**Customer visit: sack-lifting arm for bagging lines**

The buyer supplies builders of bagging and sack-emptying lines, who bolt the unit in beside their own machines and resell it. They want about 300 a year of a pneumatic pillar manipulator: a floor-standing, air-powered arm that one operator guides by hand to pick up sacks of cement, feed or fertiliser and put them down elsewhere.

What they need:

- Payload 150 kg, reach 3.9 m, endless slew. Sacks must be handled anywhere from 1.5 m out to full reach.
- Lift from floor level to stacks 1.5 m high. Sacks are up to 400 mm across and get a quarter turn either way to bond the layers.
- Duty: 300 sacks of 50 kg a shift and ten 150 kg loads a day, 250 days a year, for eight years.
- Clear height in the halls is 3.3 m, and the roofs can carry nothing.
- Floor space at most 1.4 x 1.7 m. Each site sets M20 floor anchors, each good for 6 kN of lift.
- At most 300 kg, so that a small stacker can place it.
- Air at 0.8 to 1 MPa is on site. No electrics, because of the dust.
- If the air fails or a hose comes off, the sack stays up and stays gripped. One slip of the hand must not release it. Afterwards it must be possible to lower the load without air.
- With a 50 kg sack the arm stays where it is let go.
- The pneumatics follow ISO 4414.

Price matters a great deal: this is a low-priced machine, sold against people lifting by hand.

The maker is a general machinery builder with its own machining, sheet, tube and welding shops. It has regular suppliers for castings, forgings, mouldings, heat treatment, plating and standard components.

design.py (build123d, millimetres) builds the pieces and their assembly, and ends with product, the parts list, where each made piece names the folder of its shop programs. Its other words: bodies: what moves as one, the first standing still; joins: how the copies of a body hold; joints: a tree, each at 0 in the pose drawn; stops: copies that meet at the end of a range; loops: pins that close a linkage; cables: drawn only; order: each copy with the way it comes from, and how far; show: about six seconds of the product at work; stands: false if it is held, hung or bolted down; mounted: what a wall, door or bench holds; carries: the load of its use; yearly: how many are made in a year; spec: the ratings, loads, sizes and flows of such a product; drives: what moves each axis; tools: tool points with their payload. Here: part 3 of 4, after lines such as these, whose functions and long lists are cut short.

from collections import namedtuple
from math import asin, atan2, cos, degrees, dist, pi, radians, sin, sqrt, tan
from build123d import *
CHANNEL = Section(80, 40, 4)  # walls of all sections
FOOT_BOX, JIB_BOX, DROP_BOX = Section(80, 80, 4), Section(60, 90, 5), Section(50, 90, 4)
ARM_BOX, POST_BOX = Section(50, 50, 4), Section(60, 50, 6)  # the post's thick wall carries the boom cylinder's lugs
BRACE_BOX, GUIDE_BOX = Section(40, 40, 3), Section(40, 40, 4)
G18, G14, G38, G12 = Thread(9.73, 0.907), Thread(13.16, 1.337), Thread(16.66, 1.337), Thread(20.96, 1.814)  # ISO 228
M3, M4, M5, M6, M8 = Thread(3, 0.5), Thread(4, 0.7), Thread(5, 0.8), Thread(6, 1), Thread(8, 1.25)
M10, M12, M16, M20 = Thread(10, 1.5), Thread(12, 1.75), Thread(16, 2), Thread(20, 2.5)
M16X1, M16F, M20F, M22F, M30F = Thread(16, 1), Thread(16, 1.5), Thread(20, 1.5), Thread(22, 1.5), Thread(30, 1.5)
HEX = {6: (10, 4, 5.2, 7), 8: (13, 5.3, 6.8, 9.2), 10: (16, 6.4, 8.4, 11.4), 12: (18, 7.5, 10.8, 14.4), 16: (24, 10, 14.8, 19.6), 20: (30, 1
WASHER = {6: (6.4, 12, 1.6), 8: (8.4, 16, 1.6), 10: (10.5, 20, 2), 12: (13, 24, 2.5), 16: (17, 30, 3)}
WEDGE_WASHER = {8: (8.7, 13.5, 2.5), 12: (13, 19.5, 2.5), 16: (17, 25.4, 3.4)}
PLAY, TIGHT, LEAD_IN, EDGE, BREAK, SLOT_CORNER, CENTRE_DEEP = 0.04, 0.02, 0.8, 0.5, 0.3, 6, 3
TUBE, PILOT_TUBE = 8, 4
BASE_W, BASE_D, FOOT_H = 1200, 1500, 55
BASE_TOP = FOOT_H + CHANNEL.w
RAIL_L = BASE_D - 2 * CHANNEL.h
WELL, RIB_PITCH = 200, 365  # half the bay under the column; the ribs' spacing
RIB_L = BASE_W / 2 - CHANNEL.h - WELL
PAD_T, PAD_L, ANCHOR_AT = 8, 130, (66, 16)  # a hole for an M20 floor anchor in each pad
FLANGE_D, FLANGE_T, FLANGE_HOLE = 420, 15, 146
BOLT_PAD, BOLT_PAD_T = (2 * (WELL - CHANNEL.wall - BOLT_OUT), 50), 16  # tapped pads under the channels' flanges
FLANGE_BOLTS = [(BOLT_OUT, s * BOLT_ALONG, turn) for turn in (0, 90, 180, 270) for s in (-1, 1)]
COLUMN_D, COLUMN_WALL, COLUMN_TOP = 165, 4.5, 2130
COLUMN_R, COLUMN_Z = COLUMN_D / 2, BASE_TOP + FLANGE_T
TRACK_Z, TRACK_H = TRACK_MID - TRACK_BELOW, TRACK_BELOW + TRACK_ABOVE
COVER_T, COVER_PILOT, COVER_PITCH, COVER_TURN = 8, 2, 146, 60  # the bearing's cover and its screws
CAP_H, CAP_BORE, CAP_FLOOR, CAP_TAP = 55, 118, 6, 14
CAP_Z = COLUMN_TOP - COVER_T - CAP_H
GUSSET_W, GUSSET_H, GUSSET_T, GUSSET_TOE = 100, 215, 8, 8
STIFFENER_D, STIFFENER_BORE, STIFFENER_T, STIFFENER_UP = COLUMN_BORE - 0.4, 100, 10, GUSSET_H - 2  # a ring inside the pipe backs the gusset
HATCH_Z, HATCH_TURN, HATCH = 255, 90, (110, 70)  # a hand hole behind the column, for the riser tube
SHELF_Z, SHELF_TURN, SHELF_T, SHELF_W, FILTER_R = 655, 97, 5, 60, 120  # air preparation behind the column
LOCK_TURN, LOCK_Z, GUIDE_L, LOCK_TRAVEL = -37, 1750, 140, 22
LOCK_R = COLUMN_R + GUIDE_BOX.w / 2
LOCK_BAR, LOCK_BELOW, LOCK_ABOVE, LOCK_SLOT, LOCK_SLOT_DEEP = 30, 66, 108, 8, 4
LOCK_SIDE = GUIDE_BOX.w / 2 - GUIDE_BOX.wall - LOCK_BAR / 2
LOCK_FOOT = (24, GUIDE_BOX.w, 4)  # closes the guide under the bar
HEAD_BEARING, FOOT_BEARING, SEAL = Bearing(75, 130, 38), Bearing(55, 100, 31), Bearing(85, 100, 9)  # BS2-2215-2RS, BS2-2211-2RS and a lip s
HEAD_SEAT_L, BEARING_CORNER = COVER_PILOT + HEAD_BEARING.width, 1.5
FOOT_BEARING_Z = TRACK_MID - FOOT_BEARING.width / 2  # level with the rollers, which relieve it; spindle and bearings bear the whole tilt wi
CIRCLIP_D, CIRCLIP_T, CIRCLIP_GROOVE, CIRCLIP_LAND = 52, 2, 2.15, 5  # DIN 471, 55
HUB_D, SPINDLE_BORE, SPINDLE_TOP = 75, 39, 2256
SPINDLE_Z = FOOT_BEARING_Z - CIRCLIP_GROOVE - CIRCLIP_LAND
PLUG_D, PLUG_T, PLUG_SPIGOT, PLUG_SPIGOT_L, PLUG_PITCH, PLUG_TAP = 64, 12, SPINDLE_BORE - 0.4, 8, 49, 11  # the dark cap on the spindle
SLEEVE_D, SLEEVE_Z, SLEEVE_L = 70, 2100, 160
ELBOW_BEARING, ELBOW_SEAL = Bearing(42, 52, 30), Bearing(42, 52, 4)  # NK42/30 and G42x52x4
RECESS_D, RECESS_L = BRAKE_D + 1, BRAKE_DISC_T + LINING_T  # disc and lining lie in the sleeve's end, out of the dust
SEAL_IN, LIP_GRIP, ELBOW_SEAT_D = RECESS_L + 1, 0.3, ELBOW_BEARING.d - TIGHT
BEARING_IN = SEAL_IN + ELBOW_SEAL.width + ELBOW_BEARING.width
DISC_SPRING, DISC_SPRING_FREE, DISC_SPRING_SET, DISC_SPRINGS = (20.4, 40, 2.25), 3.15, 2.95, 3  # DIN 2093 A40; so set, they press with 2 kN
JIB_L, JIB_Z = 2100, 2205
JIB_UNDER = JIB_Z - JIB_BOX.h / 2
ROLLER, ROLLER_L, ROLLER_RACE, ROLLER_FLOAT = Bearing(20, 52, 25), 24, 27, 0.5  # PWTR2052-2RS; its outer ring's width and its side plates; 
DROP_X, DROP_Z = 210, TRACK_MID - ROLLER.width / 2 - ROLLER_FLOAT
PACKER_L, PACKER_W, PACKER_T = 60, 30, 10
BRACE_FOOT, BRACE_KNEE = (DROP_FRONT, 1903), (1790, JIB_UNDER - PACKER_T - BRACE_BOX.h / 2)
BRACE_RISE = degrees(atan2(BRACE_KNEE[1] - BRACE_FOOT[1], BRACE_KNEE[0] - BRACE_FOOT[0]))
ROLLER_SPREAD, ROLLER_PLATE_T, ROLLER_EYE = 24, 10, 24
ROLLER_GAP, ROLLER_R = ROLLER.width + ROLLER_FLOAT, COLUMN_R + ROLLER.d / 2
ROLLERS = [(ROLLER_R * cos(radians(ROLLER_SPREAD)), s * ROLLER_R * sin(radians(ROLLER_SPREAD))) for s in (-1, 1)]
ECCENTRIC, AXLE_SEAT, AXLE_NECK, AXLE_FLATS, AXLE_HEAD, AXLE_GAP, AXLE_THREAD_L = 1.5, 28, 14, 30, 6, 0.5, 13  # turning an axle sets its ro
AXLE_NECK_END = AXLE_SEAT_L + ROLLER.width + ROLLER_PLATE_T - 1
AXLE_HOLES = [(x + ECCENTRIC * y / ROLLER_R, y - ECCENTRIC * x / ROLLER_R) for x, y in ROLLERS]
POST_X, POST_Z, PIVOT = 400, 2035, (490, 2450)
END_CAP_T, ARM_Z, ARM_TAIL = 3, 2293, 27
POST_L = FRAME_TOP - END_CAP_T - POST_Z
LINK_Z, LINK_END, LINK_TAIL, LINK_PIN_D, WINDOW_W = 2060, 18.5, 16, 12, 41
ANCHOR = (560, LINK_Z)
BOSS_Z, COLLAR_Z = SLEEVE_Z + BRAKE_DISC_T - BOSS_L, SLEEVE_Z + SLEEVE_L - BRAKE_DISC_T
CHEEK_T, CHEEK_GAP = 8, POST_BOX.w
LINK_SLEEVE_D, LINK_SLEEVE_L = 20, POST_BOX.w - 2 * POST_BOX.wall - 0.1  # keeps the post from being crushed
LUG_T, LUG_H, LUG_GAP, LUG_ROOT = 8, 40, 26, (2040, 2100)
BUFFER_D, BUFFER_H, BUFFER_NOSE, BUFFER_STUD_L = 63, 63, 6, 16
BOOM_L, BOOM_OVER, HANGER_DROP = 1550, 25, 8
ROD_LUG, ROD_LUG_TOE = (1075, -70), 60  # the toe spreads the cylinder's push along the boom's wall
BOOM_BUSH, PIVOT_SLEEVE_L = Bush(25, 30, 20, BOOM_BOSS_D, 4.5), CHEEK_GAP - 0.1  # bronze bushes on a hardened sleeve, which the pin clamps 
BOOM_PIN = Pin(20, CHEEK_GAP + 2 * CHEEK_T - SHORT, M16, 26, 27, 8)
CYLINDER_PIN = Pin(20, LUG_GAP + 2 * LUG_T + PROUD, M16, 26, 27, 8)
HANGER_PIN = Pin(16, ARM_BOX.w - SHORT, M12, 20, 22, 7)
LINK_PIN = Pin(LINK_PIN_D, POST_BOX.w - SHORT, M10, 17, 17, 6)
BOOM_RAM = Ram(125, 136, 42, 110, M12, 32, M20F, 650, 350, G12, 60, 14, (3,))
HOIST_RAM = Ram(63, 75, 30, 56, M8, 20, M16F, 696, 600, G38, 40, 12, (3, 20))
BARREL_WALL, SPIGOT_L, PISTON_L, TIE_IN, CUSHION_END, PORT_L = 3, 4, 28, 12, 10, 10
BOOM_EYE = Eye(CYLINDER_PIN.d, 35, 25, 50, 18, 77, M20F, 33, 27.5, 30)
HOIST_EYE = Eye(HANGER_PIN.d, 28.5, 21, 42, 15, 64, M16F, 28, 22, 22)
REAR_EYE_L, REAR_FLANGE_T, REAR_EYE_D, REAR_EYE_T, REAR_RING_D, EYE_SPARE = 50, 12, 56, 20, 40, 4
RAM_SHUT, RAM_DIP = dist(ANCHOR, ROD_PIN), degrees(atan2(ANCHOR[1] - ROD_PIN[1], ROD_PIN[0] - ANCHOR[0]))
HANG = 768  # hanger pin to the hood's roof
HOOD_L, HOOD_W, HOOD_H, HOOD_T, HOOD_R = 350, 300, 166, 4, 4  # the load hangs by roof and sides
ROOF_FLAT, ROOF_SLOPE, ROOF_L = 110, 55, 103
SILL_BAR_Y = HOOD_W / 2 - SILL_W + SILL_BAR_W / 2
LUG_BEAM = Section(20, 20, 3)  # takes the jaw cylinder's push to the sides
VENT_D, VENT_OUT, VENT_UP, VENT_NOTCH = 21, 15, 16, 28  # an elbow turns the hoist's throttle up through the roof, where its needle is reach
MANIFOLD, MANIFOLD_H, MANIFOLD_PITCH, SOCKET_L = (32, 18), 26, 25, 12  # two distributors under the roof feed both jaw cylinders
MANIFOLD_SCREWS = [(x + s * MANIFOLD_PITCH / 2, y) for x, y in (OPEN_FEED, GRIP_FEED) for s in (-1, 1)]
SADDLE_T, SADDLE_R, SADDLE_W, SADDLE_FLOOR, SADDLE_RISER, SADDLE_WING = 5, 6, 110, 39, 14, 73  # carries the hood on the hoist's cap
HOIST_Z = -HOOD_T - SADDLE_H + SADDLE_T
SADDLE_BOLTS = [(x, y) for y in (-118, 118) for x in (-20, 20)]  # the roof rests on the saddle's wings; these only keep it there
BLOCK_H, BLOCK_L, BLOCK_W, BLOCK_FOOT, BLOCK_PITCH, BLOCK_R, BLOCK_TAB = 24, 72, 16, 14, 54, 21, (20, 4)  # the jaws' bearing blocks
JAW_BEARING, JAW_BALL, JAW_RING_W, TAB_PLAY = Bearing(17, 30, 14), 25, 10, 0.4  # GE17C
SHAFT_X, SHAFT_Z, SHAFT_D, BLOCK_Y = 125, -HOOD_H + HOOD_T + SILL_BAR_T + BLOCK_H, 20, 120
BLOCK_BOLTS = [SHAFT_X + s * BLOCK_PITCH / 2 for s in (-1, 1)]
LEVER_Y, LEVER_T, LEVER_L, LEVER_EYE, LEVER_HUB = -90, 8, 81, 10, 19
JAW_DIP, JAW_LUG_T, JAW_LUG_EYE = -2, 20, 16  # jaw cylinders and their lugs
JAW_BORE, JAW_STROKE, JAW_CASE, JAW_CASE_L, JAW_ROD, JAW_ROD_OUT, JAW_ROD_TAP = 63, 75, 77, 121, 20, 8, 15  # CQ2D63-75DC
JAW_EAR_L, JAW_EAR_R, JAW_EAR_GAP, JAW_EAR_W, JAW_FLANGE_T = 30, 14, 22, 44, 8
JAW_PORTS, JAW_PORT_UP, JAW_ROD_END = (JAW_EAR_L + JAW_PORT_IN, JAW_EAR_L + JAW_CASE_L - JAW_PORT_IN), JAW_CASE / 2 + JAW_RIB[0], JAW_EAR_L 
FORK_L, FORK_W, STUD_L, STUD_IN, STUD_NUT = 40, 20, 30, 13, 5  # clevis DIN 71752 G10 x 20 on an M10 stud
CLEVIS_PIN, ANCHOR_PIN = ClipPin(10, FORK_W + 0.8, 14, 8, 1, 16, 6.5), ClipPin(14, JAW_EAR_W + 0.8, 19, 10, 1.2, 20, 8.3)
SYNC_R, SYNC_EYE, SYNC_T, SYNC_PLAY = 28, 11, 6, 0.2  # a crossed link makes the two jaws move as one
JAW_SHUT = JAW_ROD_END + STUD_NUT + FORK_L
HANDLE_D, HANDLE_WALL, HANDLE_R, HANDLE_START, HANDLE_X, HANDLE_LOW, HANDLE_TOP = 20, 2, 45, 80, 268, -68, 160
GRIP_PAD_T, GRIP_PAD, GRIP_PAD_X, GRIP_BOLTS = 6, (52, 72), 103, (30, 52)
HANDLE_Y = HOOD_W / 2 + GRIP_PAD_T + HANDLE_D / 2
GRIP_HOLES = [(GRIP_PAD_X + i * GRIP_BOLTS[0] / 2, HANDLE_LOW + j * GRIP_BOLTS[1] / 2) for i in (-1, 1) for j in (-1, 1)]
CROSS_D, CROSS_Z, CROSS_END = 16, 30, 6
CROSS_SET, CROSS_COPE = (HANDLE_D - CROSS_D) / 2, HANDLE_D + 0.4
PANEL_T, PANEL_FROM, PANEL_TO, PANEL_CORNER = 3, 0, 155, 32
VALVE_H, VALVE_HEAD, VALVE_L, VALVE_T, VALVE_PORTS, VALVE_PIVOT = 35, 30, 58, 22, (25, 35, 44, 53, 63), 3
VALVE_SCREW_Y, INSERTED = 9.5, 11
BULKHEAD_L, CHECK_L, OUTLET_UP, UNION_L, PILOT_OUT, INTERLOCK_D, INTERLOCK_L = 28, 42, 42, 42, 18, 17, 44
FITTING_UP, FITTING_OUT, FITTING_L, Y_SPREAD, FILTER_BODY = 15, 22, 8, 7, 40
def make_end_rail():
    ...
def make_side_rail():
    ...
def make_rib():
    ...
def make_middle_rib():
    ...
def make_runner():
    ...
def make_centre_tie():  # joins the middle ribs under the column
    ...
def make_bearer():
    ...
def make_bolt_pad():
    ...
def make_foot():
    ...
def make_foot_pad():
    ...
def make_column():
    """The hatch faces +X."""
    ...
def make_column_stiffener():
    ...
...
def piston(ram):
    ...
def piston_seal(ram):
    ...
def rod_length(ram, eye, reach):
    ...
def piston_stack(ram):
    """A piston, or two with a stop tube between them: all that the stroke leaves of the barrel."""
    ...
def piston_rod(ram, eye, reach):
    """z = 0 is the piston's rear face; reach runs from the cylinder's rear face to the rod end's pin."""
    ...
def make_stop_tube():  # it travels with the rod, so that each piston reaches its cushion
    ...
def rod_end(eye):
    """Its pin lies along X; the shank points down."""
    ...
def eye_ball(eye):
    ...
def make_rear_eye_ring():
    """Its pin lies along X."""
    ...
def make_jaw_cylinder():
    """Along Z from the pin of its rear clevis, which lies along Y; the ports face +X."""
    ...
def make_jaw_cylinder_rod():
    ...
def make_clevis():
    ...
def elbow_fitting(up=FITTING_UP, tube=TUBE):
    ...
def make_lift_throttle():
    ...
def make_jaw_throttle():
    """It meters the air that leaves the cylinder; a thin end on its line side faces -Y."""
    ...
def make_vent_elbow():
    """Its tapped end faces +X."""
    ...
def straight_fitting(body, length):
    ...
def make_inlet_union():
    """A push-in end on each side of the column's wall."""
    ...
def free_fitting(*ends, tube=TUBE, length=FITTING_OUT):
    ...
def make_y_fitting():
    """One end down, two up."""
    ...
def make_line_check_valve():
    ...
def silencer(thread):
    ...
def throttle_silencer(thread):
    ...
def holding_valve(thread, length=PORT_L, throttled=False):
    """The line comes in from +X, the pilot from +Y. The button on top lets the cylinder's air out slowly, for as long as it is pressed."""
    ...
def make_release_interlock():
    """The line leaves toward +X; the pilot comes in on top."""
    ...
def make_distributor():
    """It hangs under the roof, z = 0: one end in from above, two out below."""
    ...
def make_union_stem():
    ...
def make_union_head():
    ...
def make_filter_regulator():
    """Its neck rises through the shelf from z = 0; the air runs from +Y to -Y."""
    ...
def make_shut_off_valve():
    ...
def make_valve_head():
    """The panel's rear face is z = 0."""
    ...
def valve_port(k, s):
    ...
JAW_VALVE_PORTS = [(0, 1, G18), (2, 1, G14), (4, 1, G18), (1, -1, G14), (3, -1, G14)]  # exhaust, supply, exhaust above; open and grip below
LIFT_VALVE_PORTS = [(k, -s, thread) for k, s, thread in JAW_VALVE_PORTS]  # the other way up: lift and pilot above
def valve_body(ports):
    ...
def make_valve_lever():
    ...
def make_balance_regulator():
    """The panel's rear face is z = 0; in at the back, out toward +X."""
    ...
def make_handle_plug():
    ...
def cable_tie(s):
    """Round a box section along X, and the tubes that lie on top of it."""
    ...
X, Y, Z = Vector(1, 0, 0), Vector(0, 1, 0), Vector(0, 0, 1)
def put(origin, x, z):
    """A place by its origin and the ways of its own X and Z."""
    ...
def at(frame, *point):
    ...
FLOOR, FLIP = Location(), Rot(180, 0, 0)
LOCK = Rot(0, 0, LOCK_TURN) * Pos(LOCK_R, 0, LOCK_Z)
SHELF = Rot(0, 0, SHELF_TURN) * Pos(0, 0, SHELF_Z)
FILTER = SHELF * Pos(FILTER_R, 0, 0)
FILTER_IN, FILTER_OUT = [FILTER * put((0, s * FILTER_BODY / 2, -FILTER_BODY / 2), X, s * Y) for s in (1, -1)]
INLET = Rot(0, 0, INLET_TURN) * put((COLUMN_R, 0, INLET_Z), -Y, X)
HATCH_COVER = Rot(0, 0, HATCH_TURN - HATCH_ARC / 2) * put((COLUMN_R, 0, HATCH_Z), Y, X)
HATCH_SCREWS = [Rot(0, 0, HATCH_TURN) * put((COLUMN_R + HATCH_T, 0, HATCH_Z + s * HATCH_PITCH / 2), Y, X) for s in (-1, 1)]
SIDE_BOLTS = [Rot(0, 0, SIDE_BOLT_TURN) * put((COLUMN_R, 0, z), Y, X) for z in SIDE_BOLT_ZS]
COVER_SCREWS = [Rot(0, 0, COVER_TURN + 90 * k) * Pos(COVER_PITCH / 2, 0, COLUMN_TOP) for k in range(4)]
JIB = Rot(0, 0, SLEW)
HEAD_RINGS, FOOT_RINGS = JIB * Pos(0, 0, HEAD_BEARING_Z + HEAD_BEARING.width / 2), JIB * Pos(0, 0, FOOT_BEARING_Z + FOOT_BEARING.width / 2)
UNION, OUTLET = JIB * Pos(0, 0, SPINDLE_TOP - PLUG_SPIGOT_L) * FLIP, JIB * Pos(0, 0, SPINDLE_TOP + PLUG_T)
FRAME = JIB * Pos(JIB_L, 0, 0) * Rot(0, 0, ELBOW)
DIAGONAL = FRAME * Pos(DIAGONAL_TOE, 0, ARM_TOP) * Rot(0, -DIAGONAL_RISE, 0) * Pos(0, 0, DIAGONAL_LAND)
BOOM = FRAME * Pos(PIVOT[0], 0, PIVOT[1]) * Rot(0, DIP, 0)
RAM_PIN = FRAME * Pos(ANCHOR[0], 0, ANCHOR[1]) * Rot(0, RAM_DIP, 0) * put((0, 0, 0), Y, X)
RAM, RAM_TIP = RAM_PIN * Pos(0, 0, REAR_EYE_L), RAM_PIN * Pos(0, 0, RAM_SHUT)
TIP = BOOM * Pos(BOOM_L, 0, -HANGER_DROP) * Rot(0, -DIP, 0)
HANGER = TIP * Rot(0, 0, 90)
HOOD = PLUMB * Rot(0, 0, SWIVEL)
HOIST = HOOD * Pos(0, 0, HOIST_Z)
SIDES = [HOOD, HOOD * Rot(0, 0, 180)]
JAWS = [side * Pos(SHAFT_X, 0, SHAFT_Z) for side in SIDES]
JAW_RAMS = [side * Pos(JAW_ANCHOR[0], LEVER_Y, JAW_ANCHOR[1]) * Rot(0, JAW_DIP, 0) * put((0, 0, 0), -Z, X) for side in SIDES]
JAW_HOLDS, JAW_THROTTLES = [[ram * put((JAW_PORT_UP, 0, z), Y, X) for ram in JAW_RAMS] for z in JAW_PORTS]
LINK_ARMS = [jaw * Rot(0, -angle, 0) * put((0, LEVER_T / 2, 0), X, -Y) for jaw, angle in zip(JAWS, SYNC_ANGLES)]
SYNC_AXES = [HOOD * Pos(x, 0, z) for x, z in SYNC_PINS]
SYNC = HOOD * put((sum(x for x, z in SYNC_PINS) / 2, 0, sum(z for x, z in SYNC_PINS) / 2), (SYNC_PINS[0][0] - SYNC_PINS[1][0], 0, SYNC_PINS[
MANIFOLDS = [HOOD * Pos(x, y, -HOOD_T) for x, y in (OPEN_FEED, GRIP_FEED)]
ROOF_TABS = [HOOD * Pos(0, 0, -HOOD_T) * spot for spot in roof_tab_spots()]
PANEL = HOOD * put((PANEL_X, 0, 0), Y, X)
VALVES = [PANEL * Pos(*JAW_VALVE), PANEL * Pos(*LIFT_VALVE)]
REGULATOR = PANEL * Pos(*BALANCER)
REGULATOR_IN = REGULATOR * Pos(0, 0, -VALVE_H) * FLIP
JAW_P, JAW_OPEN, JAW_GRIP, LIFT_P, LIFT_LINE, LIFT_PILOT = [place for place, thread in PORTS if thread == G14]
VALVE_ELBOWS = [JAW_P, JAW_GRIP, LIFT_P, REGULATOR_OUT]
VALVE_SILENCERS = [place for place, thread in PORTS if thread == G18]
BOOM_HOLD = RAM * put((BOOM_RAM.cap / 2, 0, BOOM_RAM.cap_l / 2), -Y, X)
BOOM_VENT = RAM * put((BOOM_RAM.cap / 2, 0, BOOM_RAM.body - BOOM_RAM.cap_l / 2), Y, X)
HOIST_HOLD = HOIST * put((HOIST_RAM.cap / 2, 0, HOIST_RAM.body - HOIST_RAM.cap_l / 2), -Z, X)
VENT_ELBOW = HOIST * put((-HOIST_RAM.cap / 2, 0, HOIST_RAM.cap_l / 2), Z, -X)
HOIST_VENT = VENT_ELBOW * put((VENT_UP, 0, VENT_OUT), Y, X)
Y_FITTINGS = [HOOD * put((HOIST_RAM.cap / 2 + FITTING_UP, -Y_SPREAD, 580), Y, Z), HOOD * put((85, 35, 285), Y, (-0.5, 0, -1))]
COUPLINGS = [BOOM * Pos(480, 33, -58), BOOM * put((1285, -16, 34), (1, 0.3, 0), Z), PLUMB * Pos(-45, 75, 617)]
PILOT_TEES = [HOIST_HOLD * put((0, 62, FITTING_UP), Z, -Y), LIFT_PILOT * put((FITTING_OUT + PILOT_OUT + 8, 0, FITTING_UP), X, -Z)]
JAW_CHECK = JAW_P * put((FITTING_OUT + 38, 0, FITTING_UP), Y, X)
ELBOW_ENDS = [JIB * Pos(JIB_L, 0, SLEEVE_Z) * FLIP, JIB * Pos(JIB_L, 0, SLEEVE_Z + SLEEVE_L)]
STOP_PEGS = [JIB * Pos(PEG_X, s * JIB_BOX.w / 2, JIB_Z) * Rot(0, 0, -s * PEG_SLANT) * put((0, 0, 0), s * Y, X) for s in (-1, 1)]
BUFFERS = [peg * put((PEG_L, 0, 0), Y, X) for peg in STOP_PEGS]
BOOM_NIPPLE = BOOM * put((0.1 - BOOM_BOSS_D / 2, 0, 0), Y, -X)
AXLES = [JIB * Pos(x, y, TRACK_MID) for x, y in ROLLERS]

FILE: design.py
AXLE_HEADS = [JIB * put((*hole, DROP_Z - ROLLER_PLATE_T - AXLE_GAP), Vector(*roller) - Vector(*hole), -Z) for hole, roller in zip(AXLE_HOLES, ROLLERS)]
AXLE_NUTS = [JIB * Pos(x, y, DROP_Z + ROLLER_GAP + ROLLER_PLATE_T) for x, y in AXLE_HOLES]
BLOCKS = [jaw * put((0, s * BLOCK_Y, 0), s * X, -s * Y) for jaw in JAWS for s in (-1, 1)]
BLOCK_FEET = [side * Pos(u, s * BLOCK_Y, -HOOD_H) for side in SIDES for s in (-1, 1) for u in BLOCK_BOLTS]
GRIP_SPOTS = [HOOD * put((u, s * HOOD_W / 2, z), X, s * Y) for s in (-1, 1) for u, z in GRIP_HOLES]
FLANGE_SPOTS = [Rot(0, 0, turn) * Pos(x, y, BASE_TOP) for x, y, turn in FLANGE_BOLTS]
CORNERS = [(i, j) for i in (-1, 1) for j in (-1, 1)]
JIB_TIES = [JIB * Pos(x, 0, JIB_Z) for x in (560, 1080, 1600)]
BOOM_TIES = [*[DIAGONAL * Pos(x, 0, -ARM_BOX.h / 2) * Rot(-90, 0, 0) for x in (175, 365)], BOOM * Pos(300, 0, 0) * Rot(-90, 0, 0), BOOM * Pos(1345, 0, 0), BOOM * Pos(1500, 0, 0) * Rot(-90, 0, 0)]
LINK_TIE = FRAME * Pos(230, 0, LINK_Z) * Rot(-90, 0, 0)


def across(frame, x, z, width):
    """A pin's head, on the near side of a fork of that width."""
    return frame * put((x, -width / 2, z), X, -Y)


def far_end(head, width):
    return head * Pos(0, 0, -width) * FLIP


FORK = LUG_GAP + 2 * LUG_T
BOOM_NUT = across(FRAME, *PIVOT, CHEEK_GAP + 2 * CHEEK_T)  # on the side away from the tubes
BOOM_HEAD = far_end(BOOM_NUT, CHEEK_GAP + 2 * CHEEK_T)
CYLINDER_HEADS = [across(FRAME, *ANCHOR, FORK), across(BOOM, *ROD_LUG, FORK)]
HANGER_HEAD = across(BOOM, BOOM_L, -HANGER_DROP, ARM_BOX.w)
LINK_HEAD = across(FRAME, POST_X, LINK_Z, POST_BOX.w)
FORK_HEADS = [place * put((0, FORK_W / 2 + SYNC_PLAY, 0), -X, Y) for place in (*[ram * Pos(0, 0, JAW_SHUT) for ram in JAW_RAMS], *SYNC_AXES)]
ANCHOR_HEADS = [ram * put((0, JAW_EAR_W / 2, 0), -X, Y) for ram in JAW_RAMS]
BOSS_SOLE = FRAME * Pos(0, 0, BOSS_Z) * FLIP
BRAKE_SPRINGS = [BOSS_SOLE * Pos(0, 0, (k + k % 2) * DISC_SPRING_SET) * Rot(180 * (k % 2), 0, 0) for k in range(DISC_SPRINGS)]  # in series
BRAKE_NUT = BOSS_SOLE * Pos(0, 0, DISC_SPRINGS * DISC_SPRING_SET)
NUTS_16 = [*[far_end(head, CYLINDER_PIN.grip) for head in CYLINDER_HEADS], BOOM_NUT]
NUTS_12 = [far_end(HANGER_HEAD, ARM_BOX.w)]
NUTS_10 = [far_end(LINK_HEAD, POST_BOX.w)]
HEAD_SCREWS = [valve * put((-VALVE_HEAD / 2 + 3, s * VALVE_SCREW_Y, -VALVE_HEAD / 2 - 6), Y, -X) for valve in VALVES for s in (-1, 1)]


def tie_spots(frame, ram, z):
    return [frame * Pos(i * ram.pitch / 2, j * ram.pitch / 2, z) for i, j in CORNERS]


def copies(piece, places):
    return [place * piece for place in places]


if __name__ == "__main__":
    rail_z, foot_x, foot_y = FOOT_H + CHANNEL.w / 2, (BASE_W - FOOT_BOX.w) / 2, (BASE_D - FOOT_BOX.w) / 2
    boom_piston, hoist_piston = RAM * Pos(0, 0, BOOM_RAM.cap_l + SPIGOT_L), HANGER * Pos(0, 0, HOIST_Z - HANG + HOIST_RAM.cap_l + SPIGOT_L)
    boom_pistons = [boom_piston, boom_piston * Pos(0, 0, piston_stack(BOOM_RAM)) * FLIP]
    assembly = Compound(children=[
        *copies(make_end_rail(), [put((0, s * RAIL_L / 2, rail_z), X, s * Y) for s in (-1, 1)]),  # End rail
        *copies(make_side_rail(), [put((s * (BASE_W / 2 - CHANNEL.h), 0, rail_z), Y, s * X) for s in (-1, 1)]),  # Side rail
        *copies(make_runner(), [Rot(0, 0, turn) * put((WELL, 0, rail_z), -Y, -X) for turn in (180, 0)]),  # Runner
        *copies(make_bearer(), [Rot(0, 0, turn) * put((WELL, 0, rail_z), -Y, -X) for turn in (-90, 90)]),  # Bearer
        put((0, CHANNEL.h / 2, rail_z), X, -Y) * make_centre_tie(),  # Centre tie-1
        *copies(make_bolt_pad(), [spot * Pos(0, 0, -CHANNEL.wall - BOLT_PAD_T) for spot in FLANGE_SPOTS]),  # Bolt pad
        *copies(make_rib(), [put((s * (WELL + RIB_L / 2), k * RIB_PITCH + CHANNEL.h / 2, rail_z), X, -Y) for s, k in CORNERS]),  # Rib
        *copies(make_middle_rib(), [put((s * (WELL + RIB_L / 2), CHANNEL.h / 2, rail_z), X, -Y) for s in (-1, 1)]),  # Middle rib
        *copies(make_foot(), [put((i * foot_x, j * foot_y, PAD_T), Z, X) for i, j in CORNERS]),  # Foot
        *copies(make_foot_pad(), [put((i * foot_x, j * foot_y, PAD_T * (i == j)), -j * Y, -i * j * Z) for i, j in CORNERS]),  # Foot pad
        Pos(0, 0, BASE_TOP) * make_flange(),  # Flange-1
        Rot(0, 0, HATCH_TURN) * Pos(0, 0, COLUMN_Z) * make_column(),  # Column-1
        Pos(0, 0, COLUMN_Z + STIFFENER_UP) * make_column_stiffener(),  # Column stiffener-1
        *copies(bolt(8, 12), SIDE_BOLTS),  # Side bolt
        HATCH_COVER * make_hatch_cover(),  # Hatch cover-1
        *copies(button_screw(5, 10), HATCH_SCREWS),  # Hatch screw
        *copies(make_gusset(), [Rot(0, 0, 45 + 90 * k) * put((COLUMN_R, GUSSET_T / 2, COLUMN_Z), X, -Y) for k in range(4)]),  # Gusset
        Pos(0, 0, TRACK_Z) * make_track_ring(),  # Track ring-1
        Pos(0, 0, TRACK_Z + TRACK_H) * make_column_head(),  # Column head-1
        Rot(0, 0, COVER_TURN) * Pos(0, 0, CAP_Z) * make_column_cap(),  # Column cap-1
        Rot(0, 0, COVER_TURN) * Pos(0, 0, CAP_Z + CAP_H) * make_bearing_cover(),  # Bearing cover-1
        *copies(sunk_screw(6, 20), COVER_SCREWS),  # Cover screw
        Pos(0, 0, COLUMN_TOP - SEAL.width) * make_lip_seal(),  # Lip seal-1
        SHELF * make_filter_shelf(),  # Filter shelf-1
        LOCK * put((0, 0, 0), Z, Y) * make_lock_guide(),  # Lock guide-1
        LOCK * put((0, GUIDE_BOX.h / 2, 0), Z, Y) * make_lock_pad(),  # Lock pad-1
        LOCK * Pos(0, 0, -GUIDE_L / 2 - LOCK_FOOT[2]) * make_lock_foot(),  # Lock foot-1
        *copies(make_lock_ear(), [LOCK * put((sqrt(COLUMN_R**2 - (GUIDE_BOX.w / 2) ** 2) - LOCK_R, s * GUIDE_BOX.w / 2, 0), X, s * Y) for s in (-1, 1)]),  # Lock ear
        LOCK * put((0, -LOCK_SIDE, 0), Z, Y) * make_lock_bar(),  # Lock bar-1
        LOCK * put((0, LOCK_BAR / 2 - LOCK_SIDE - LOCK_SLOT_DEEP, 0), Z, Y) * make_lock_screw(),  # Lock screw-1
        *copies(bolt(16, 40), [spot * Pos(0, 0, FLANGE_T + WEDGE_WASHER[16][2]) for spot in FLANGE_SPOTS]),  # Flange bolt
        *copies(washer(16, WEDGE_WASHER), [spot * Pos(0, 0, FLANGE_T) for spot in FLANGE_SPOTS]),  # Wedge washer M16
        FILTER * make_filter_regulator(),  # Filter regulator-1
        FILTER * Pos(0, 0, SHELF_T) * nut(M30F.d, 36, 6),  # Filter nut-1
        FILTER_IN * make_shut_off_valve(),  # Shut-off valve-1
        FILTER_OUT * straight_fitting(15, FITTING_OUT),  # Straight fitting-1
        INLET * make_inlet_union(),  # Inlet union-1
        JIB * Pos(0, 0, SPINDLE_Z) * make_spindle(),  # Spindle-1
        JIB * Pos(JIB_L, 0, SLEEVE_Z) * make_elbow_sleeve(),  # Elbow sleeve-1
        JIB * Pos(0, 0, JIB_Z) * make_jib_beam(),  # Jib beam-1
        JIB * put((DROP_X, 0, DROP_Z), Z, X) * make_drop_post(),  # Drop post-1
        JIB * Pos(BRACE_FOOT[0], 0, BRACE_FOOT[1]) * Rot(0, -BRACE_RISE, 0) * make_brace(),  # Brace-1
        JIB * Pos(BRACE_KNEE[0], 0, BRACE_KNEE[1]) * make_brace_stub(),  # Brace stub-1
        JIB * Pos(BRACE_KNEE[0] + 5, 0, JIB_UNDER - PACKER_T) * make_knee_packer(),  # Knee packer-1
        JIB * Pos(0, 0, DROP_Z - ROLLER_PLATE_T) * make_lower_roller_plate(),  # Lower roller plate-1
        JIB * Pos(0, 0, DROP_Z + ROLLER_GAP) * make_upper_roller_plate(),  # Upper roller plate-1
        *copies(ring(ROLLER.d, ROLLER_RACE + 0.04, ROLLER_L, LEAD_IN), [axle * Pos(0, 0, -ROLLER_L / 2) for axle in AXLES]),  # Roller
        *copies(ring(ROLLER_RACE, ROLLER.bore, ROLLER.width, 0.3), [axle * Pos(0, 0, -ROLLER.width / 2) for axle in AXLES]),  # Roller inner ring
        *copies(make_roller_axle(), AXLE_HEADS),  # Roller axle
        *copies(nut(12, HEX[12][0], 6), [spot * Pos(0, 0, WEDGE_WASHER[12][2]) for spot in AXLE_NUTS]),  # Axle nut
        HEAD_RINGS * inner_ring(HEAD_BEARING, 118, BEARING_CORNER + 0.1),  # Head bearing inner ring-1
        HEAD_RINGS * outer_ring(HEAD_BEARING, 118, BEARING_CORNER),  # Head bearing outer ring-1
        FOOT_RINGS * inner_ring(FOOT_BEARING, 90, BEARING_CORNER),  # Foot bearing inner ring-1
        FOOT_RINGS * outer_ring(FOOT_BEARING, 90, BEARING_CORNER),  # Foot bearing outer ring-1
        JIB * Pos(0, 0, FOOT_BEARING_Z - CIRCLIP_GROOVE) * make_circlip(),  # Circlip-1
        *copies(ring(ELBOW_BEARING.d, ELBOW_BEARING.bore, ELBOW_BEARING.width, 0.3), [end * Pos(0, 0, -BEARING_IN) for end in ELBOW_ENDS]),  # Elbow bearing
        JIB * Pos(JIB_L, 0, SLEEVE_Z + BEARING_IN) * make_elbow_spacer(),  # Elbow spacer-1
        *copies(make_elbow_seal(), [end * Pos(0, 0, -SEAL_IN) for end in ELBOW_ENDS]),  # Elbow seal
        *copies(make_brake_lining(), [end * Pos(0, 0, -RECESS_L) for end in ELBOW_ENDS]),  # Brake lining
        *copies(make_grease_nipple(), [JIB * put((JIB_L, SLEEVE_D / 2, SLEEVE_Z + SLEEVE_L / 2), X, Y), BOOM_NIPPLE]),  # Grease nipple
        JIB * Pos(0, 0, SPINDLE_TOP) * make_spindle_cap(),  # Spindle cap-1
        *copies(sunk_screw(5, 20), [OUTLET * Pos(0, s * PLUG_PITCH / 2, 0) for s in (-1, 1)]),  # Cap screw
        OUTLET * elbow_fitting(OUTLET_UP),  # Outlet elbow-1
        UNION * make_union_stem(),  # Union stem-1
        UNION * make_union_head(),  # Union head-1
        *copies(make_stop_peg(), STOP_PEGS),  # Stop peg
        *copies(make_buffer(), BUFFERS),  # Elbow buffer
        FRAME * Pos(0, 0, ARM_Z) * make_upper_arm(),  # Upper arm-1
        FRAME * put((POST_X, 0, POST_Z), Z, -X) * make_post(),  # Post-1
        DIAGONAL * make_diagonal(),  # Diagonal-1
        FRAME * put((-ARM_TAIL, 0, ARM_Z), Y, -X) * make_end_cap(),  # End cap-1
        FRAME * Pos(POST_X, 0, POST_Z + POST_L) * make_post_cap(),  # Post cap-1
        FRAME * Pos(0, 0, COLLAR_Z) * make_elbow_pin(),  # Elbow pin-1
        *copies(make_cheek(), [FRAME * put((PIVOT[0], s * CHEEK_GAP / 2, PIVOT[1]), X, s * Y) for s in (-1, 1)]),  # Cheek
        *copies(make_anchor_lug(), [FRAME * put((ANCHOR[0], y, ANCHOR[1]), X, -Y) for y in (-LUG_GAP / 2, LUG_GAP / 2 + LUG_T)]),  # Anchor lug
        FRAME * Pos(0, 0, LINK_Z) * make_lower_link(),  # Lower link-1
        FRAME * Pos(0, 0, BOSS_Z) * make_link_boss(),  # Link boss-1
        across(FRAME, POST_X, LINK_Z, LINK_SLEEVE_L) * FLIP * make_link_sleeve(),  # Link sleeve-1
        across(FRAME, *PIVOT, PIVOT_SLEEVE_L) * FLIP * make_pivot_sleeve(),  # Pivot sleeve-1
        LINK_HEAD * make_link_pin(),  # Link pin-1
        BOOM * make_boom(),  # Boom-1
        BOOM * put((0, -ARM_BOX.w / 2, 0), -X, Y) * make_boom_boss(),  # Boom boss-1
        *copies(make_boom_bush(), [BOOM * put((0, s * ARM_BOX.w / 2, 0), Z, s * Y) for s in (-1, 1)]),  # Boom bush
        *copies(make_rod_lug(), [BOOM * put((ROD_LUG[0], y, ROD_LUG[1]), -Z, Y) for y in (-LUG_GAP / 2 - LUG_T, LUG_GAP / 2)]),  # Rod lug
        BOOM_HEAD * make_boom_pin(),  # Boom pin-1
        *copies(make_cylinder_pin(), CYLINDER_HEADS),  # Cylinder pin
        HANGER_HEAD * make_hanger_pin(),  # Hanger pin-1
        *copies(make_hanger_spacer(), [TIP * put((0, s * HOIST_EYE.width / 2, 0), X, s * Y) for s in (-1, 1)]),  # Hanger spacer
        *copies(make_disc_spring(), BRAKE_SPRINGS),  # Disc spring
        BRAKE_NUT * lock_nut(20),  # Lock nut M20-1
        *copies(washer(16), NUTS_16),  # Washer M16
        *copies(lock_nut(16), [n * Pos(0, 0, WASHER[16][2]) for n in NUTS_16]),  # Lock nut M16
        *copies(washer(12), NUTS_12),  # Washer M12
        *copies(lock_nut(12), [n * Pos(0, 0, WASHER[12][2]) for n in NUTS_12]),  # Lock nut M12
        *copies(washer(10), NUTS_10),  # Washer M10

        *copies(lock_nut(10), [n * Pos(0, 0, WASHER[10][2]) for n in NUTS_10]),  # Lock nut M10
        RAM * cylinder_cap(BOOM_RAM, False),  # Boom cylinder rear cap-1
        RAM * Pos(0, 0, BOOM_RAM.body) * FLIP * cylinder_cap(BOOM_RAM, True),  # Boom cylinder front cap-1
        RAM * Pos(0, 0, BOOM_RAM.cap_l) * barrel(BOOM_RAM),  # Boom cylinder barrel-1
        *copies(tie_rod(BOOM_RAM), tie_spots(RAM, BOOM_RAM, BOOM_RAM.cap_l - TIE_IN)),  # Boom cylinder tie rod
        boom_piston * Pos(0, 0, PISTON_L) * make_stop_tube(),  # Boom cylinder stop tube-1
        RAM * Pos(0, 0, BOOM_RAM.body + BOOM_RAM.boss_l - 6) * ring(BOOM_RAM.rod + 8, BOOM_RAM.rod, 6, 0.8),  # Boom cylinder wiper-1
        *copies(piston(BOOM_RAM), boom_pistons),  # Boom cylinder piston
        *copies(piston_seal(BOOM_RAM), [place * Pos(0, 0, z) for place in boom_pistons for z in BOOM_RAM.seals]),  # Boom cylinder seal
        boom_piston * piston_rod(BOOM_RAM, BOOM_EYE, RAM_SHUT - REAR_EYE_L),  # Boom cylinder rod-1
        RAM * Pos(0, 0, -REAR_FLANGE_T) * make_rear_eye_plate(),  # Rear eye plate-1
        RAM_PIN * put((-REAR_EYE_T / 2, 0, 0), -Z, X) * make_rear_eye(),  # Rear eye-1
        RAM_PIN * make_rear_eye_ring(),  # Rear eye ring-1
        RAM_PIN * eye_ball(BOOM_EYE),  # Rear eye ball-1
        *copies(washer(12, WEDGE_WASHER), [*[spot * FLIP for spot in tie_spots(RAM, BOOM_RAM, -REAR_FLANGE_T)], *AXLE_NUTS]),  # Wedge washer M12
        *copies(cap_screw(12, 35, 18), [spot * FLIP for spot in tie_spots(RAM, BOOM_RAM, -REAR_FLANGE_T - WEDGE_WASHER[12][2])]),  # Rear eye screw
        RAM_TIP * Pos(0, 0, -BOOM_EYE.length) * FLIP * nut(20, HEX[20][0], 10),  # Boom rod nut-1
        RAM_TIP * rod_end(BOOM_EYE),  # Boom rod end-1
        RAM_TIP * eye_ball(BOOM_EYE),  # Boom rod ball-1
        BOOM_HOLD * holding_valve(G12),  # Boom holding valve-1
        BOOM_VENT * throttle_silencer(G12),  # Boom silencer-1
        HOIST * Rot(0, 0, 180) * cylinder_cap(HOIST_RAM, False),  # Hoist cylinder rear cap-1
        HOIST * Pos(0, 0, HOIST_RAM.body) * FLIP * cylinder_cap(HOIST_RAM, True),  # Hoist cylinder front cap-1
        HOIST * Pos(0, 0, HOIST_RAM.cap_l) * barrel(HOIST_RAM),  # Hoist cylinder barrel-1
        *copies(tie_rod(HOIST_RAM), tie_spots(HOIST, HOIST_RAM, HOIST_RAM.cap_l - TIE_IN)),  # Hoist cylinder tie rod
        HOIST * Pos(0, 0, HOIST_RAM.body + HOIST_RAM.boss_l - 6) * ring(HOIST_RAM.rod + 8, HOIST_RAM.rod, 6, 0.8),  # Hoist cylinder wiper-1
        hoist_piston * piston(HOIST_RAM),  # Hoist cylinder piston-1
        *copies(piston_seal(HOIST_RAM), [hoist_piston * Pos(0, 0, z) for z in HOIST_RAM.seals]),  # Hoist cylinder seal
        hoist_piston * piston_rod(HOIST_RAM, HOIST_EYE, HANG - HOIST_Z),  # Hoist cylinder rod-1
        HANGER * Pos(0, 0, -HOIST_EYE.length) * FLIP * nut(16, HEX[16][0], 8),  # Hoist rod nut-1
        HANGER * rod_end(HOIST_EYE),  # Hoist rod end-1
        HANGER * eye_ball(HOIST_EYE),  # Hoist rod ball-1
        HOIST_HOLD * holding_valve(G38),  # Hoist holding valve-1
        VENT_ELBOW * make_vent_elbow(),  # Vent elbow-1
        HOIST_VENT * throttle_silencer(G38),  # Hoist silencer-1
        HOOD * Pos(0, 0, -HOOD_T) * make_hood_roof(),  # Hood roof-1
        HOOD * put((0, HOOD_W / 2, 0), X, -Y) * make_hood_side(),  # Hood side-1
        HOOD * put((0, -HOOD_W / 2, 0), -X, Y) * make_mirrored_hood_side(),  # Mirrored hood side-1
        *copies(make_sill_bar(), [side * Pos(0, SILL_BAR_Y, HOOD_T - HOOD_H) for side in SIDES]),  # Sill bar
        *copies(make_lug_beam(), [side * put((LUG_BEAM.w / 2 - ROOF_FLAT, 0, -HOOD_T - LUG_BEAM.h / 2), Y, Z) for side in SIDES]),  # Lug beam
        *copies(make_jaw_cylinder_lug(), [side * put((0, LEVER_Y - JAW_LUG_T / 2, 0), -X, Y) for side in SIDES]),  # Jaw cylinder lug
        HOIST * Pos(0, 0, -SADDLE_T) * Rot(0, 0, 90) * make_saddle(),  # Saddle-1
        *copies(bolt(6, 12), [HOOD * Pos(x, y, 0) for x, y in SADDLE_BOLTS]),  # Roof bolt
        *copies(bolt(8, 20), [spot * FLIP for spot in tie_spots(HOIST, HOIST_RAM, -SADDLE_T - WEDGE_WASHER[8][2])]),  # Saddle bolt
        *copies(washer(8, WEDGE_WASHER), [spot * FLIP for spot in tie_spots(HOIST, HOIST_RAM, -SADDLE_T)]),  # Wedge washer M8
        *copies(make_roof_tab(), [tab * FLIP for tab in ROOF_TABS]),  # Roof tab
        *copies(button_screw(6, 10), [tab * Pos(0, 0, HOOD_T) for tab in ROOF_TABS]),  # Slope screw
        *copies(make_distributor(), MANIFOLDS),  # Distributor
        *copies(button_screw(4, 10), [HOOD * Pos(x, y, 0) for x, y in MANIFOLD_SCREWS]),  # Roof screw
        *copies(make_jaw(), [jaw * jaw_seat() for jaw in JAWS]),  # Jaw
        *copies(make_jaw_shaft(), [jaw * Rot(90, 0, 0) for jaw in JAWS]),  # Jaw shaft
        *copies(make_jaw_lever(), [jaw * put((0, LEVER_Y + LEVER_T / 2, 0), X, -Y) for jaw in JAWS]),  # Jaw lever
        *copies(make_link_arm(), LINK_ARMS),  # Link arm
        *copies(make_jaw_link(), [SYNC * Pos(0, 0, y) for y in (-LEVER_T / 2 - SYNC_PLAY - SYNC_T, LEVER_T / 2 + SYNC_PLAY)]),  # Jaw link
        *copies(make_bearing_block(), [block * Pos(0, 0, -BLOCK_W / 2) for block in BLOCKS]),  # Bearing block
        *copies(outer_ring(JAW_BEARING, JAW_BALL, 0.3, JAW_RING_W), BLOCKS),  # Jaw bearing ring
        *copies(inner_ring(JAW_BEARING, JAW_BALL, 0.3), BLOCKS),  # Jaw bearing ball
        *copies(bolt(8, 20), [foot * FLIP for foot in BLOCK_FEET]),  # Block bolt
        *copies(bolt(6, 16), [spot * Pos(0, 0, GRIP_PAD_T) for spot in GRIP_SPOTS]),  # Handle bolt
        *copies(make_clinch_nut(), [spot * Pos(0, 0, -HOOD_T) * FLIP for spot in GRIP_SPOTS]),  # Clinch nut
        *copies(make_jaw_cylinder(), JAW_RAMS),  # Jaw cylinder
        *copies(make_jaw_cylinder_rod(), JAW_RAMS),  # Jaw cylinder rod
        *copies(make_stud(), [ram * Pos(0, 0, JAW_ROD_END - STUD_IN + STUD_L) for ram in JAW_RAMS]),  # Jaw rod stud
        *copies(nut(10, HEX[10][0], STUD_NUT), [ram * Pos(0, 0, JAW_ROD_END) for ram in JAW_RAMS]),  # Jaw rod nut
        *copies(make_clevis(), [ram * Pos(0, 0, JAW_SHUT) for ram in JAW_RAMS]),  # Clevis
        *copies(make_clevis_pin(), FORK_HEADS),  # Clevis pin
        *copies(e_clip(CLEVIS_PIN), [far_end(head, CLEVIS_PIN.grip) for head in FORK_HEADS]),  # E-clip
        *copies(make_anchor_pin(), ANCHOR_HEADS),  # Anchor pin
        *copies(e_clip(ANCHOR_PIN), [far_end(head, ANCHOR_PIN.grip) for head in ANCHOR_HEADS]),  # Anchor clip
        *copies(holding_valve(G14, FITTING_L, throttled=True), JAW_HOLDS),  # Grip check valve
        *copies(make_jaw_throttle(), JAW_THROTTLES),  # Jaw throttle
        *copies(elbow_fitting(), VALVE_ELBOWS),  # Elbow fitting
        JAW_OPEN * make_release_interlock(),  # Release interlock-1
        LIFT_LINE * make_lift_throttle(),  # Lift throttle-1
        LIFT_PILOT * elbow_fitting(tube=PILOT_TUBE),  # Pilot elbow-1
        HOOD * make_handle(),  # Handle-1
        *copies(make_handle_plug(), [HOOD * put((HANDLE_START, s * HANDLE_Y, HANDLE_LOW), Y, -X) for s in (-1, 1)]),  # Handle plug
        HOOD * put((HANDLE_X - CROSS_SET, 0, CROSS_Z), Y, Z) * make_cross_bar(),  # Cross bar-1
        *copies(make_handle_pad(), [HOOD * put((GRIP_PAD_X, s * HOOD_W / 2, HANDLE_LOW), X, s * Y) for s in (-1, 1)]),  # Handle pad
        PANEL * make_valve_plate(),  # Valve plate-1
        VALVES[0] * make_valve_head(),  # Jaw valve head-1
        VALVES[0] * valve_body(JAW_VALVE_PORTS),  # Jaw valve body-1
        VALVES[0] * Pos(0, 0, VALVE_PIVOT) * make_valve_lever(),  # Jaw valve lever-1
        VALVES[1] * make_valve_head(),  # Lift valve head-1
        VALVES[1] * valve_body(LIFT_VALVE_PORTS),  # Lift valve body-1
        VALVES[1] * Pos(0, 0, VALVE_PIVOT) * make_valve_lever(),  # Lift valve lever-1
        *copies(cap_screw(3, 30, 5.5), HEAD_SCREWS),  # Valve screw
        REGULATOR * make_balance_regulator(),  # Balance regulator-1
        *copies(nut(M22F.d, 27, 5), [place * Pos(0, 0, PANEL_T) for place in (*VALVES, REGULATOR)]),  # Panel nut
        REGULATOR_IN * straight_fitting(17, CHECK_L),  # Lift check valve-1
        *copies(silencer(G18), VALVE_SILENCERS),  # Valve silencer
        *copies(make_y_fitting(), Y_FITTINGS),  # Y fitting
        *copies(free_fitting(X, -X, Z, tube=PILOT_TUBE, length=PILOT_OUT), PILOT_TEES),  # Pilot tee
        *copies(free_fitting(X, -X), COUPLINGS),  # Tube coupling
        JAW_CHECK * make_line_check_valve(),  # Jaw check valve-1
        *copies(cable_tie(JIB_BOX), JIB_TIES),  # Jib tie
        *copies(cable_tie(ARM_BOX), BOOM_TIES),  # Boom tie
        LINK_TIE * cable_tie(BRACE_BOX),  # Link tie-1
    ])


# ================================================================ the product
S235, S355, C45, ALLOY = "mild steel S235", "structural steel S355", "steel C45", "alloy steel 42CrMo4"
RED, BLACK, ZINC, DARK, BRIGHT = "#e0180f paint", "#1d1f1c paint", "zinc steel", "#26282a paint", "aluminium"
ORANGE, BLUE = "#ff6a1e plastic", "#2a6fdb plastic"


def n(name, *numbers):
    return [f"{name}-{k}" for k in numbers]


def upto(name, last, first=1):
    return n(name, *range(first, last + 1))


def one(*names):
    return [f"{name}-1" for name in names]


def made(material, finish, *names):
    return {name: {"folder": name.lower().replace(" ", "_"), "material": material, "finish": finish} for name in names}


def bought(what, finish, material, grams, *threads):
    return {"bought": what, "finish": finish, "material": material, "grams": grams, **({"threads": list(threads)} if threads else {})}


def male(thread, start, end):
    return {"male": True, "d": thread.d, "pitch": thread.pitch, "from": list(start), "to": list(end)}


def female(thread, start, end):
    return {**male(thread, start, end), "male": False}


def stem(thread, length):
    return male(thread, (0, 0, 0), (0, 0, -length))


def cylinder_unit(name, what, ram, eye, reach, grams):
    """The parts of a tie-rod cylinder; grams of cap, barrel, tie rod, piston and rod."""
    port = female(ram.port, (ram.cap / 2, 0, ram.cap_l / 2), (ram.cap / 2 - PORT_L - 2, 0, ram.cap_l / 2))
    mounts = [female(ram.tie, (i * ram.pitch / 2, j * ram.pitch / 2, 0), (i * ram.pitch / 2, j * ram.pitch / 2, ram.cap_l)) for i, j in CORNERS]
    end, tie = rod_length(ram, eye, reach), ram.body - 2 * ram.cap_l + 2 * TIE_IN
    return {
        f"{name} rear cap": bought(what, DARK, "aluminium", grams[0], port, *mounts),
        f"{name} front cap": bought(what, DARK, "aluminium", grams[0], port, *mounts),
        f"{name} barrel": bought(what, BRIGHT, "aluminium", grams[1]),
        f"{name} tie rod": bought(what, ZINC, "steel", grams[2], male(ram.tie, (0, 0, 0), (0, 0, TIE_IN)), male(ram.tie, (0, 0, tie - TIE_IN), (0, 0, tie))),
        f"{name} wiper": bought(what, "black rubber", "rubber NBR", 3),
        f"{name} piston": bought(what, BRIGHT, "aluminium", grams[3]),
        f"{name} seal": bought(what, "black rubber", "rubber NBR", 5),
        f"{name} rod": bought(what, "chrome", "steel", grams[4], male(ram.thread, (0, 0, end - 2 * ram.thread.d - 2), (0, 0, end))),
    }


def valve_unit(name, what, ports):
    threads = [female(thread, at(valve_port(k, s).location, 0, 0, 0), at(valve_port(k, s).location, 0, 0, 1 - PORT_L)) for k, s, thread in ports]
    threads += [female(M3, *[(VALVE_HEAD / 2 + x, s * VALVE_SCREW_Y, -VALVE_HEAD / 2 - 6) for x in (0, 4.5)]) for s in (-1, 1)]
    return {
        f"{name} head": bought(what, "black plastic", "aluminium", 70, male(M22F, (0, 0, 0), (0, 0, 12))),
        f"{name} body": bought(what, BRIGHT, "aluminium", 110, *threads),
        f"{name} lever": bought(what, "black plastic", "PA6", 15),
    }


BOOM_CYLINDER = f"tie-rod air cylinder 125x{BOOM_RAM.stroke} with dual-piston stop tube and M20x1.5 rod thread to order, cushioned, 1 MPa"
HOIST_CYLINDER = "tie-rod air cylinder SC63x600, cushioned, 1 MPa"
JAW_CYLINDER = "compact air cylinder CQ2D63-75DC with rear clevis and rubber bumpers, 1 MPa"
HEAD_UNIT, FOOT_UNIT = [f"sealed spherical roller bearing BS2-{size}-2RS, greased for life" for size in (2215, 2211)]
TRACK_ROLLER = "sealed yoke track roller PWTR2052-2RS, hardened, greased for life"
PLAIN_BEARING, SWIVEL_UNION = "spherical plain bearing GE17C", "rotary push-in union G1/4 for 8 tube"
HOLDING_VALVE = "pilot-operated check valve {} with manual exhaust button{}, push-in ends 8 and 4"
PIECES = {
    **made(S355, RED, "End rail", "Side rail", "Runner", "Bearer", "Centre tie", "Bolt pad", "Rib", "Middle rib", "Foot", "Foot pad", "Flange", "Lock guide", "Lock pad", "Lock bar", "Column cap", "Bearing cover"),
    **made(S355, RED, "Column", "Column head", "Column stiffener"),
    **made(S235, RED, "Gusset", "Hatch cover", "Filter shelf", "Lock ear", "Lock foot"),
    **made(S355, RED, "Spindle", "Elbow sleeve", "Jib beam", "Drop post", "Brace", "Brace stub", "Knee packer", "Stop peg", "Lower roller plate", "Upper roller plate"),
    **made(S355, RED, "Upper arm", "Post", "Diagonal", "End cap", "Post cap", "Cheek", "Anchor lug", "Lower link", "Link boss", "Link sleeve", "Boom", "Boom boss", "Rod lug"),
    **made(ALLOY, RED, "Track ring", "Elbow pin"),
    **made(ALLOY, ZINC, "Roller axle"),
    **made(C45, ZINC, "Link pin", "Boom pin", "Cylinder pin", "Hanger pin", "Clevis pin", "Anchor pin", "Hanger spacer"),
    **made(C45, "blackened steel", "Spindle cap"),
    **made(C45, "steel", "Pivot sleeve"),
    **made(S235, "steel", "Elbow spacer"),
    **made("phosphor bronze", "phosphor bronze", "Boom bush"),
    **made("phenolic laminate", "#4a2f1c plastic", "Brake lining"),
    **made(S235, BLACK, "Sill bar", "Roof tab", "Jaw cylinder lug", "Bearing block", "Handle", "Cross bar", "Handle pad", "Valve plate"),
    **made(S355, BLACK, "Rear eye plate", "Rear eye", "Hood roof", "Hood side", "Mirrored hood side", "Saddle", "Lug beam", "Jaw", "Jaw shaft", "Jaw lever", "Link arm", "Jaw link"),
    "Flange bolt": {"bought": "ISO4017 M16x40", "finish": RED},
    "Side bolt": {"bought": "ISO4017 M8x12", "finish": RED},
    "Slope screw": {"bought": "ISO7380 M6x10", "finish": "blackened steel"},
    "Saddle bolt": {"bought": "ISO4017 M8x20", "finish": "blackened steel"},
    "Roof bolt": {"bought": "ISO4017 M6x12", "finish": "blackened steel"},
    "Block bolt": {"bought": "ISO4017 M8x20", "finish": "blackened steel"},
    "Handle bolt": {"bought": "ISO4017 M6x16", "finish": "blackened steel"},
    "Roof screw": {"bought": "ISO7380 M4x10", "finish": "blackened steel"},
    "Hatch screw": {"bought": "ISO7380 M5x10"},
    "Cover screw": {"bought": "ISO10642 M6x20"},
    "Cap screw": {"bought": "ISO10642 M5x20", "finish": "blackened steel"},
    "Rear eye screw": {"bought": "ISO4762 M12x35"},
    **{f"Washer M{d}": {"bought": f"ISO7089 M{d}"} for d in (10, 12, 16)},
    **{f"Lock nut M{d}": {"bought": f"ISO7040 M{d}"} for d in (10, 12, 16)},
    "Lock nut M20": {"bought": "ISO7040 M20", "finish": RED},
    "Disc spring": bought(f"disc spring DIN 2093 A40, {DISC_SPRING_FREE} high when free, 6.5 kN", "blackened steel", "spring steel", 16),
    "Clinch nut": {"bought": "CLINCH M6"},
    "Axle nut": {"bought": "ISO4035 M12"},
    **{f"Wedge washer M{d}": bought(f"wedge-locking washer pair M{d}", ZINC, "steel", grams) for d, grams in zip(WEDGE_WASHER, (2, 3, 7))},
    "Boom rod nut": {"bought": "ISO4035 M20x1.5"},
    "Hoist rod nut": {"bought": "ISO4035 M16x1.5"},
    "Jaw rod nut": {"bought": "ISO4035 M10"},
    "Jaw rod stud": {"bought": f"ROD M10x{STUD_L}"},
    "Valve screw": {"bought": "ISO4762 M3x30"},
    "E-clip": {"bought": f"DIN6799 {CLEVIS_PIN.groove}"},
    "Anchor clip": {"bought": f"DIN6799 {ANCHOR_PIN.groove}"},
    "Lock screw": bought("tommy screw DIN 6304 M10 with dog point", RED, "steel", 70, male(M10, (0, 0, 5), (0, 0, 26))),
    "Filter nut": bought("panel nut M30x1.5", "black plastic", "PA6", 4, female(M30F, (0, 0, 0), (0, 0, 6))),
    "Panel nut": bought("panel nut M22x1.5", "blackened steel", "steel", 9, female(M22F, (0, 0, 0), (0, 0, 5))),
    "Head bearing inner ring": bought(HEAD_UNIT, "steel", "steel", 1340),
    "Head bearing outer ring": bought(HEAD_UNIT, "steel", "steel", 760),
    "Foot bearing inner ring": bought(FOOT_UNIT, "steel", "steel", 620),
    "Foot bearing outer ring": bought(FOOT_UNIT, "steel", "steel", 350),
    "Roller": bought(TRACK_ROLLER, RED, "steel", 260),
    "Roller inner ring": bought(TRACK_ROLLER, "steel", "steel", 45),
    "Elbow bearing": bought("needle roller bearing NK42/30", "steel", "steel", 140),
    "Elbow seal": bought("radial shaft seal G42x52x4, single lip", "black rubber", "rubber NBR", 6),
    "Jaw bearing ring": bought(PLAIN_BEARING, "steel", "steel", 20),
    "Jaw bearing ball": bought(PLAIN_BEARING, "steel", "steel", 20),
    "Circlip": {**bought("external circlip DIN 471 55x2", "blackened steel", "spring steel", 11), "flexible": True},
    "Lip seal": bought("radial shaft seal 85x100x9", "black rubber", "rubber NBR", 32),
    "Grease nipple": bought("grease nipple DIN 71412 M6", ZINC, "steel", 3, stem(M6, 5)),
    "Elbow buffer": bought(f"cellular polyurethane buffer {BUFFER_D}x{BUFFER_H}, 180 J, on a steel plate with M10x{BUFFER_STUD_L} stud, thread lock", "#e0180f plastic", "rubber PU", 180, stem(M10, BUFFER_STUD_L)),
    **cylinder_unit("Boom cylinder", BOOM_CYLINDER, BOOM_RAM, BOOM_EYE, RAM_SHUT - REAR_EYE_L, (1550, 1890, 520, 850, 3560)),
    "Boom cylinder stop tube": bought(BOOM_CYLINDER, BRIGHT, "aluminium", 335),
    **cylinder_unit("Hoist cylinder", HOIST_CYLINDER, HOIST_RAM, HOIST_EYE, HANG - HOIST_Z, (340, 1070, 260, 200, 1800)),
    "Jaw cylinder": bought(JAW_CYLINDER, BRIGHT, "aluminium", 1250, *[female(G14, (JAW_PORT_UP, 0, z), (JAW_PORT_UP - PORT_L + 1, 0, z)) for z in JAW_PORTS]),
    "Jaw cylinder rod": bought(JAW_CYLINDER, "chrome", "steel", 370, female(M10, (0, 0, JAW_ROD_END), (0, 0, JAW_ROD_END - JAW_ROD_TAP))),
    "Clevis": bought("clevis DIN 71752 G10x20", ZINC, "steel", 75, female(M10, (0, 0, -FORK_L), (0, 0, -FORK_L / 2))),
    "Rear eye ring": bought("spherical plain bearing GE20PW, 20x40x25", "steel", "steel", 70),
    "Rear eye ball": bought("spherical plain bearing GE20PW, 20x40x25", "steel", "steel", 90),
    "Boom rod end": bought("rod end bearing SI20 M20x1.5", ZINC, "steel", 310, female(M20F, (0, 0, -BOOM_EYE.length), (0, 0, BOOM_EYE.deep - BOOM_EYE.length))),
    "Boom rod ball": bought("rod end bearing SI20 M20x1.5", "steel", "steel", 90),
    "Hoist rod end": bought("rod end bearing SI16 M16x1.5", ZINC, "steel", 170, female(M16F, (0, 0, -HOIST_EYE.length), (0, 0, HOIST_EYE.deep - HOIST_EYE.length))),
    "Hoist rod ball": bought("rod end bearing SI16 M16x1.5", "steel", "steel", 50),
    "Filter regulator": bought("filter regulator G1/4 with gauge, 0.05 to 1 MPa", "grey plastic", "aluminium", 330, male(M30F, (0, 0, 0), (0, 0, 14)), *[female(G14, (0, s * FILTER_BODY / 2, -FILTER_BODY / 2), (0, s * (FILTER_BODY / 2 - PORT_L), -FILTER_BODY / 2)) for s in (-1, 1)]),
    "Shut-off valve": bought("venting slide shut-off valve G1/4 with coupling plug", "brass", "brass", 110, stem(G14, FITTING_L)),
    "Lift check valve": bought("check valve G1/4 with push-in end for 8 tube", "nickel", "brass", 45, stem(G14, FITTING_L)),
    "Jaw check valve": bought("in-line push-in check valve for 8 tube", BRIGHT, "aluminium", 18),
    "Boom holding valve": bought(HOLDING_VALVE.format("G1/2", ""), "black plastic", "brass", 120, stem(G12, PORT_L)),
    "Hoist holding valve": bought(HOLDING_VALVE.format("G3/8", ""), "black plastic", "brass", 95, stem(G38, PORT_L)),
    "Grip check valve": bought(HOLDING_VALVE.format("G1/4", " and meter-out throttle"), "black plastic", "brass", 75, stem(G14, FITTING_L)),
    "Release interlock": bought("pilot-operated check valve G1/4, shut without its pilot, push-in ends 8 and 4", "nickel", "brass", 40, stem(G14, FITTING_L)),
    "Jaw throttle": bought("meter-out throttle G1/4 in a double banjo, push-in ends 8 and 4", "black plastic", "PBT", 35, stem(G14, FITTING_L)),
    "Distributor": bought("push-in distributor block for 8 tube, one end in and two out", BRIGHT, "aluminium", 40, *[female(M4, (s * MANIFOLD_PITCH / 2, 0, 0), (s * MANIFOLD_PITCH / 2, 0, 1 - PORT_L)) for s in (-1, 1)]),
    "Vent elbow": bought("male and female elbow G3/8", "nickel", "brass", 55, stem(G38, PORT_L), female(G38, (VENT_UP, 0, VENT_OUT), (VENT_UP - PORT_L + 1, 0, VENT_OUT))),
    **valve_unit("Jaw valve", "hand lever valve 5/3 G1/4, closed centre, detent one way and spring return the other, panel mount", JAW_VALVE_PORTS),
    **valve_unit("Lift valve", "hand lever valve 5/3 G1/4, exhaust centre, spring-centred, panel mount", LIFT_VALVE_PORTS),
    "Balance regulator": bought("relieving regulator G1/4 with locking knob, 0.05 to 1 MPa, panel mount", "black plastic", "aluminium", 140, male(M22F, (0, 0, 0), (0, 0, 12)), female(G14, (0, 0, -VALVE_H), (0, 0, PORT_L - 1 - VALVE_H)), female(G14, (VALVE_H / 2, 0, -VALVE_H / 2), (VALVE_H / 2 - PORT_L + 1, 0, -VALVE_H / 2))),
    "Union stem": bought(SWIVEL_UNION, "nickel", "brass", 25, stem(G14, FITTING_L)),
    "Union head": bought(SWIVEL_UNION, "nickel", "brass", 25),
    "Inlet union": bought("bulkhead push-in union M16x1 for 8 tube, with a socket at each end", "nickel", "brass", 35, stem(M16X1, BULKHEAD_L - 6)),

    "Outlet elbow": bought("extended push-in elbow G1/4 for 8 tube", "nickel", "brass", 50, stem(G14, FITTING_L)),
    "Straight fitting": bought("push-in fitting G1/4 for 8 tube", "nickel", "brass", 15, stem(G14, FITTING_L)),
    "Elbow fitting": bought("push-in elbow G1/4 for 8 tube", "black plastic", "PBT", 18, stem(G14, FITTING_L)),
    "Pilot elbow": bought("push-in elbow G1/4 for 4 tube", "black plastic", "PBT", 16, stem(G14, FITTING_L)),
    "Lift throttle": bought("two-way throttle elbow G1/4 for 8 tube", "black plastic", "PBT", 30, stem(G14, FITTING_L)),
    "Pilot tee": bought("push-in tee for 4 tube", "black plastic", "PBT", 6),
    "Y fitting": bought("push-in Y for 8 tube", "black plastic", "PBT", 14),
    "Tube coupling": bought("push-in coupling for 8 tube", "black plastic", "PBT", 9),
    "Boom silencer": bought("throttle silencer G1/2", "brass", "brass", 45, stem(G12, 6)),
    "Hoist silencer": bought("throttle silencer G3/8", "brass", "brass", 30, stem(G38, 6)),
    "Valve silencer": bought("sintered silencer G1/8", "brass", "brass", 6, stem(G18, 6)),
    "Handle plug": bought("ribbed end plug for 20 x 2 tube", "black plastic", "LDPE", 2),
    **{name: {**bought(f"cable tie 4.8 x {length}", "black plastic", "PA6", 2), "flexible": True} for name, length in (("Jib tie", 370), ("Boom tie", 300), ("Link tie", 200))},
}
PIECES["Bolt pad"]["threads"] = [female(M16, (0, 0, 0), (0, 0, BOLT_PAD_T))]
PIECES["Roller axle"]["threads"] = [male(M12, *[(0, 0, -AXLE_NECK_END - z) for z in (1.5 * M12.pitch, AXLE_THREAD_L)])]
for name, p in (("Boom pin", BOOM_PIN), ("Cylinder pin", CYLINDER_PIN), ("Hanger pin", HANGER_PIN), ("Link pin", LINK_PIN)):
    PIECES[name]["threads"] = [male(p.thread, (0, 0, -p.grip - 1.5 * p.thread.pitch), (0, 0, -p.grip - p.thread_l))]


def case_of(name):
    return one(*[f"{name} {part}" for part in ("rear cap", "front cap", "barrel", "wiper")]) + upto(f"{name} tie rod", 4)
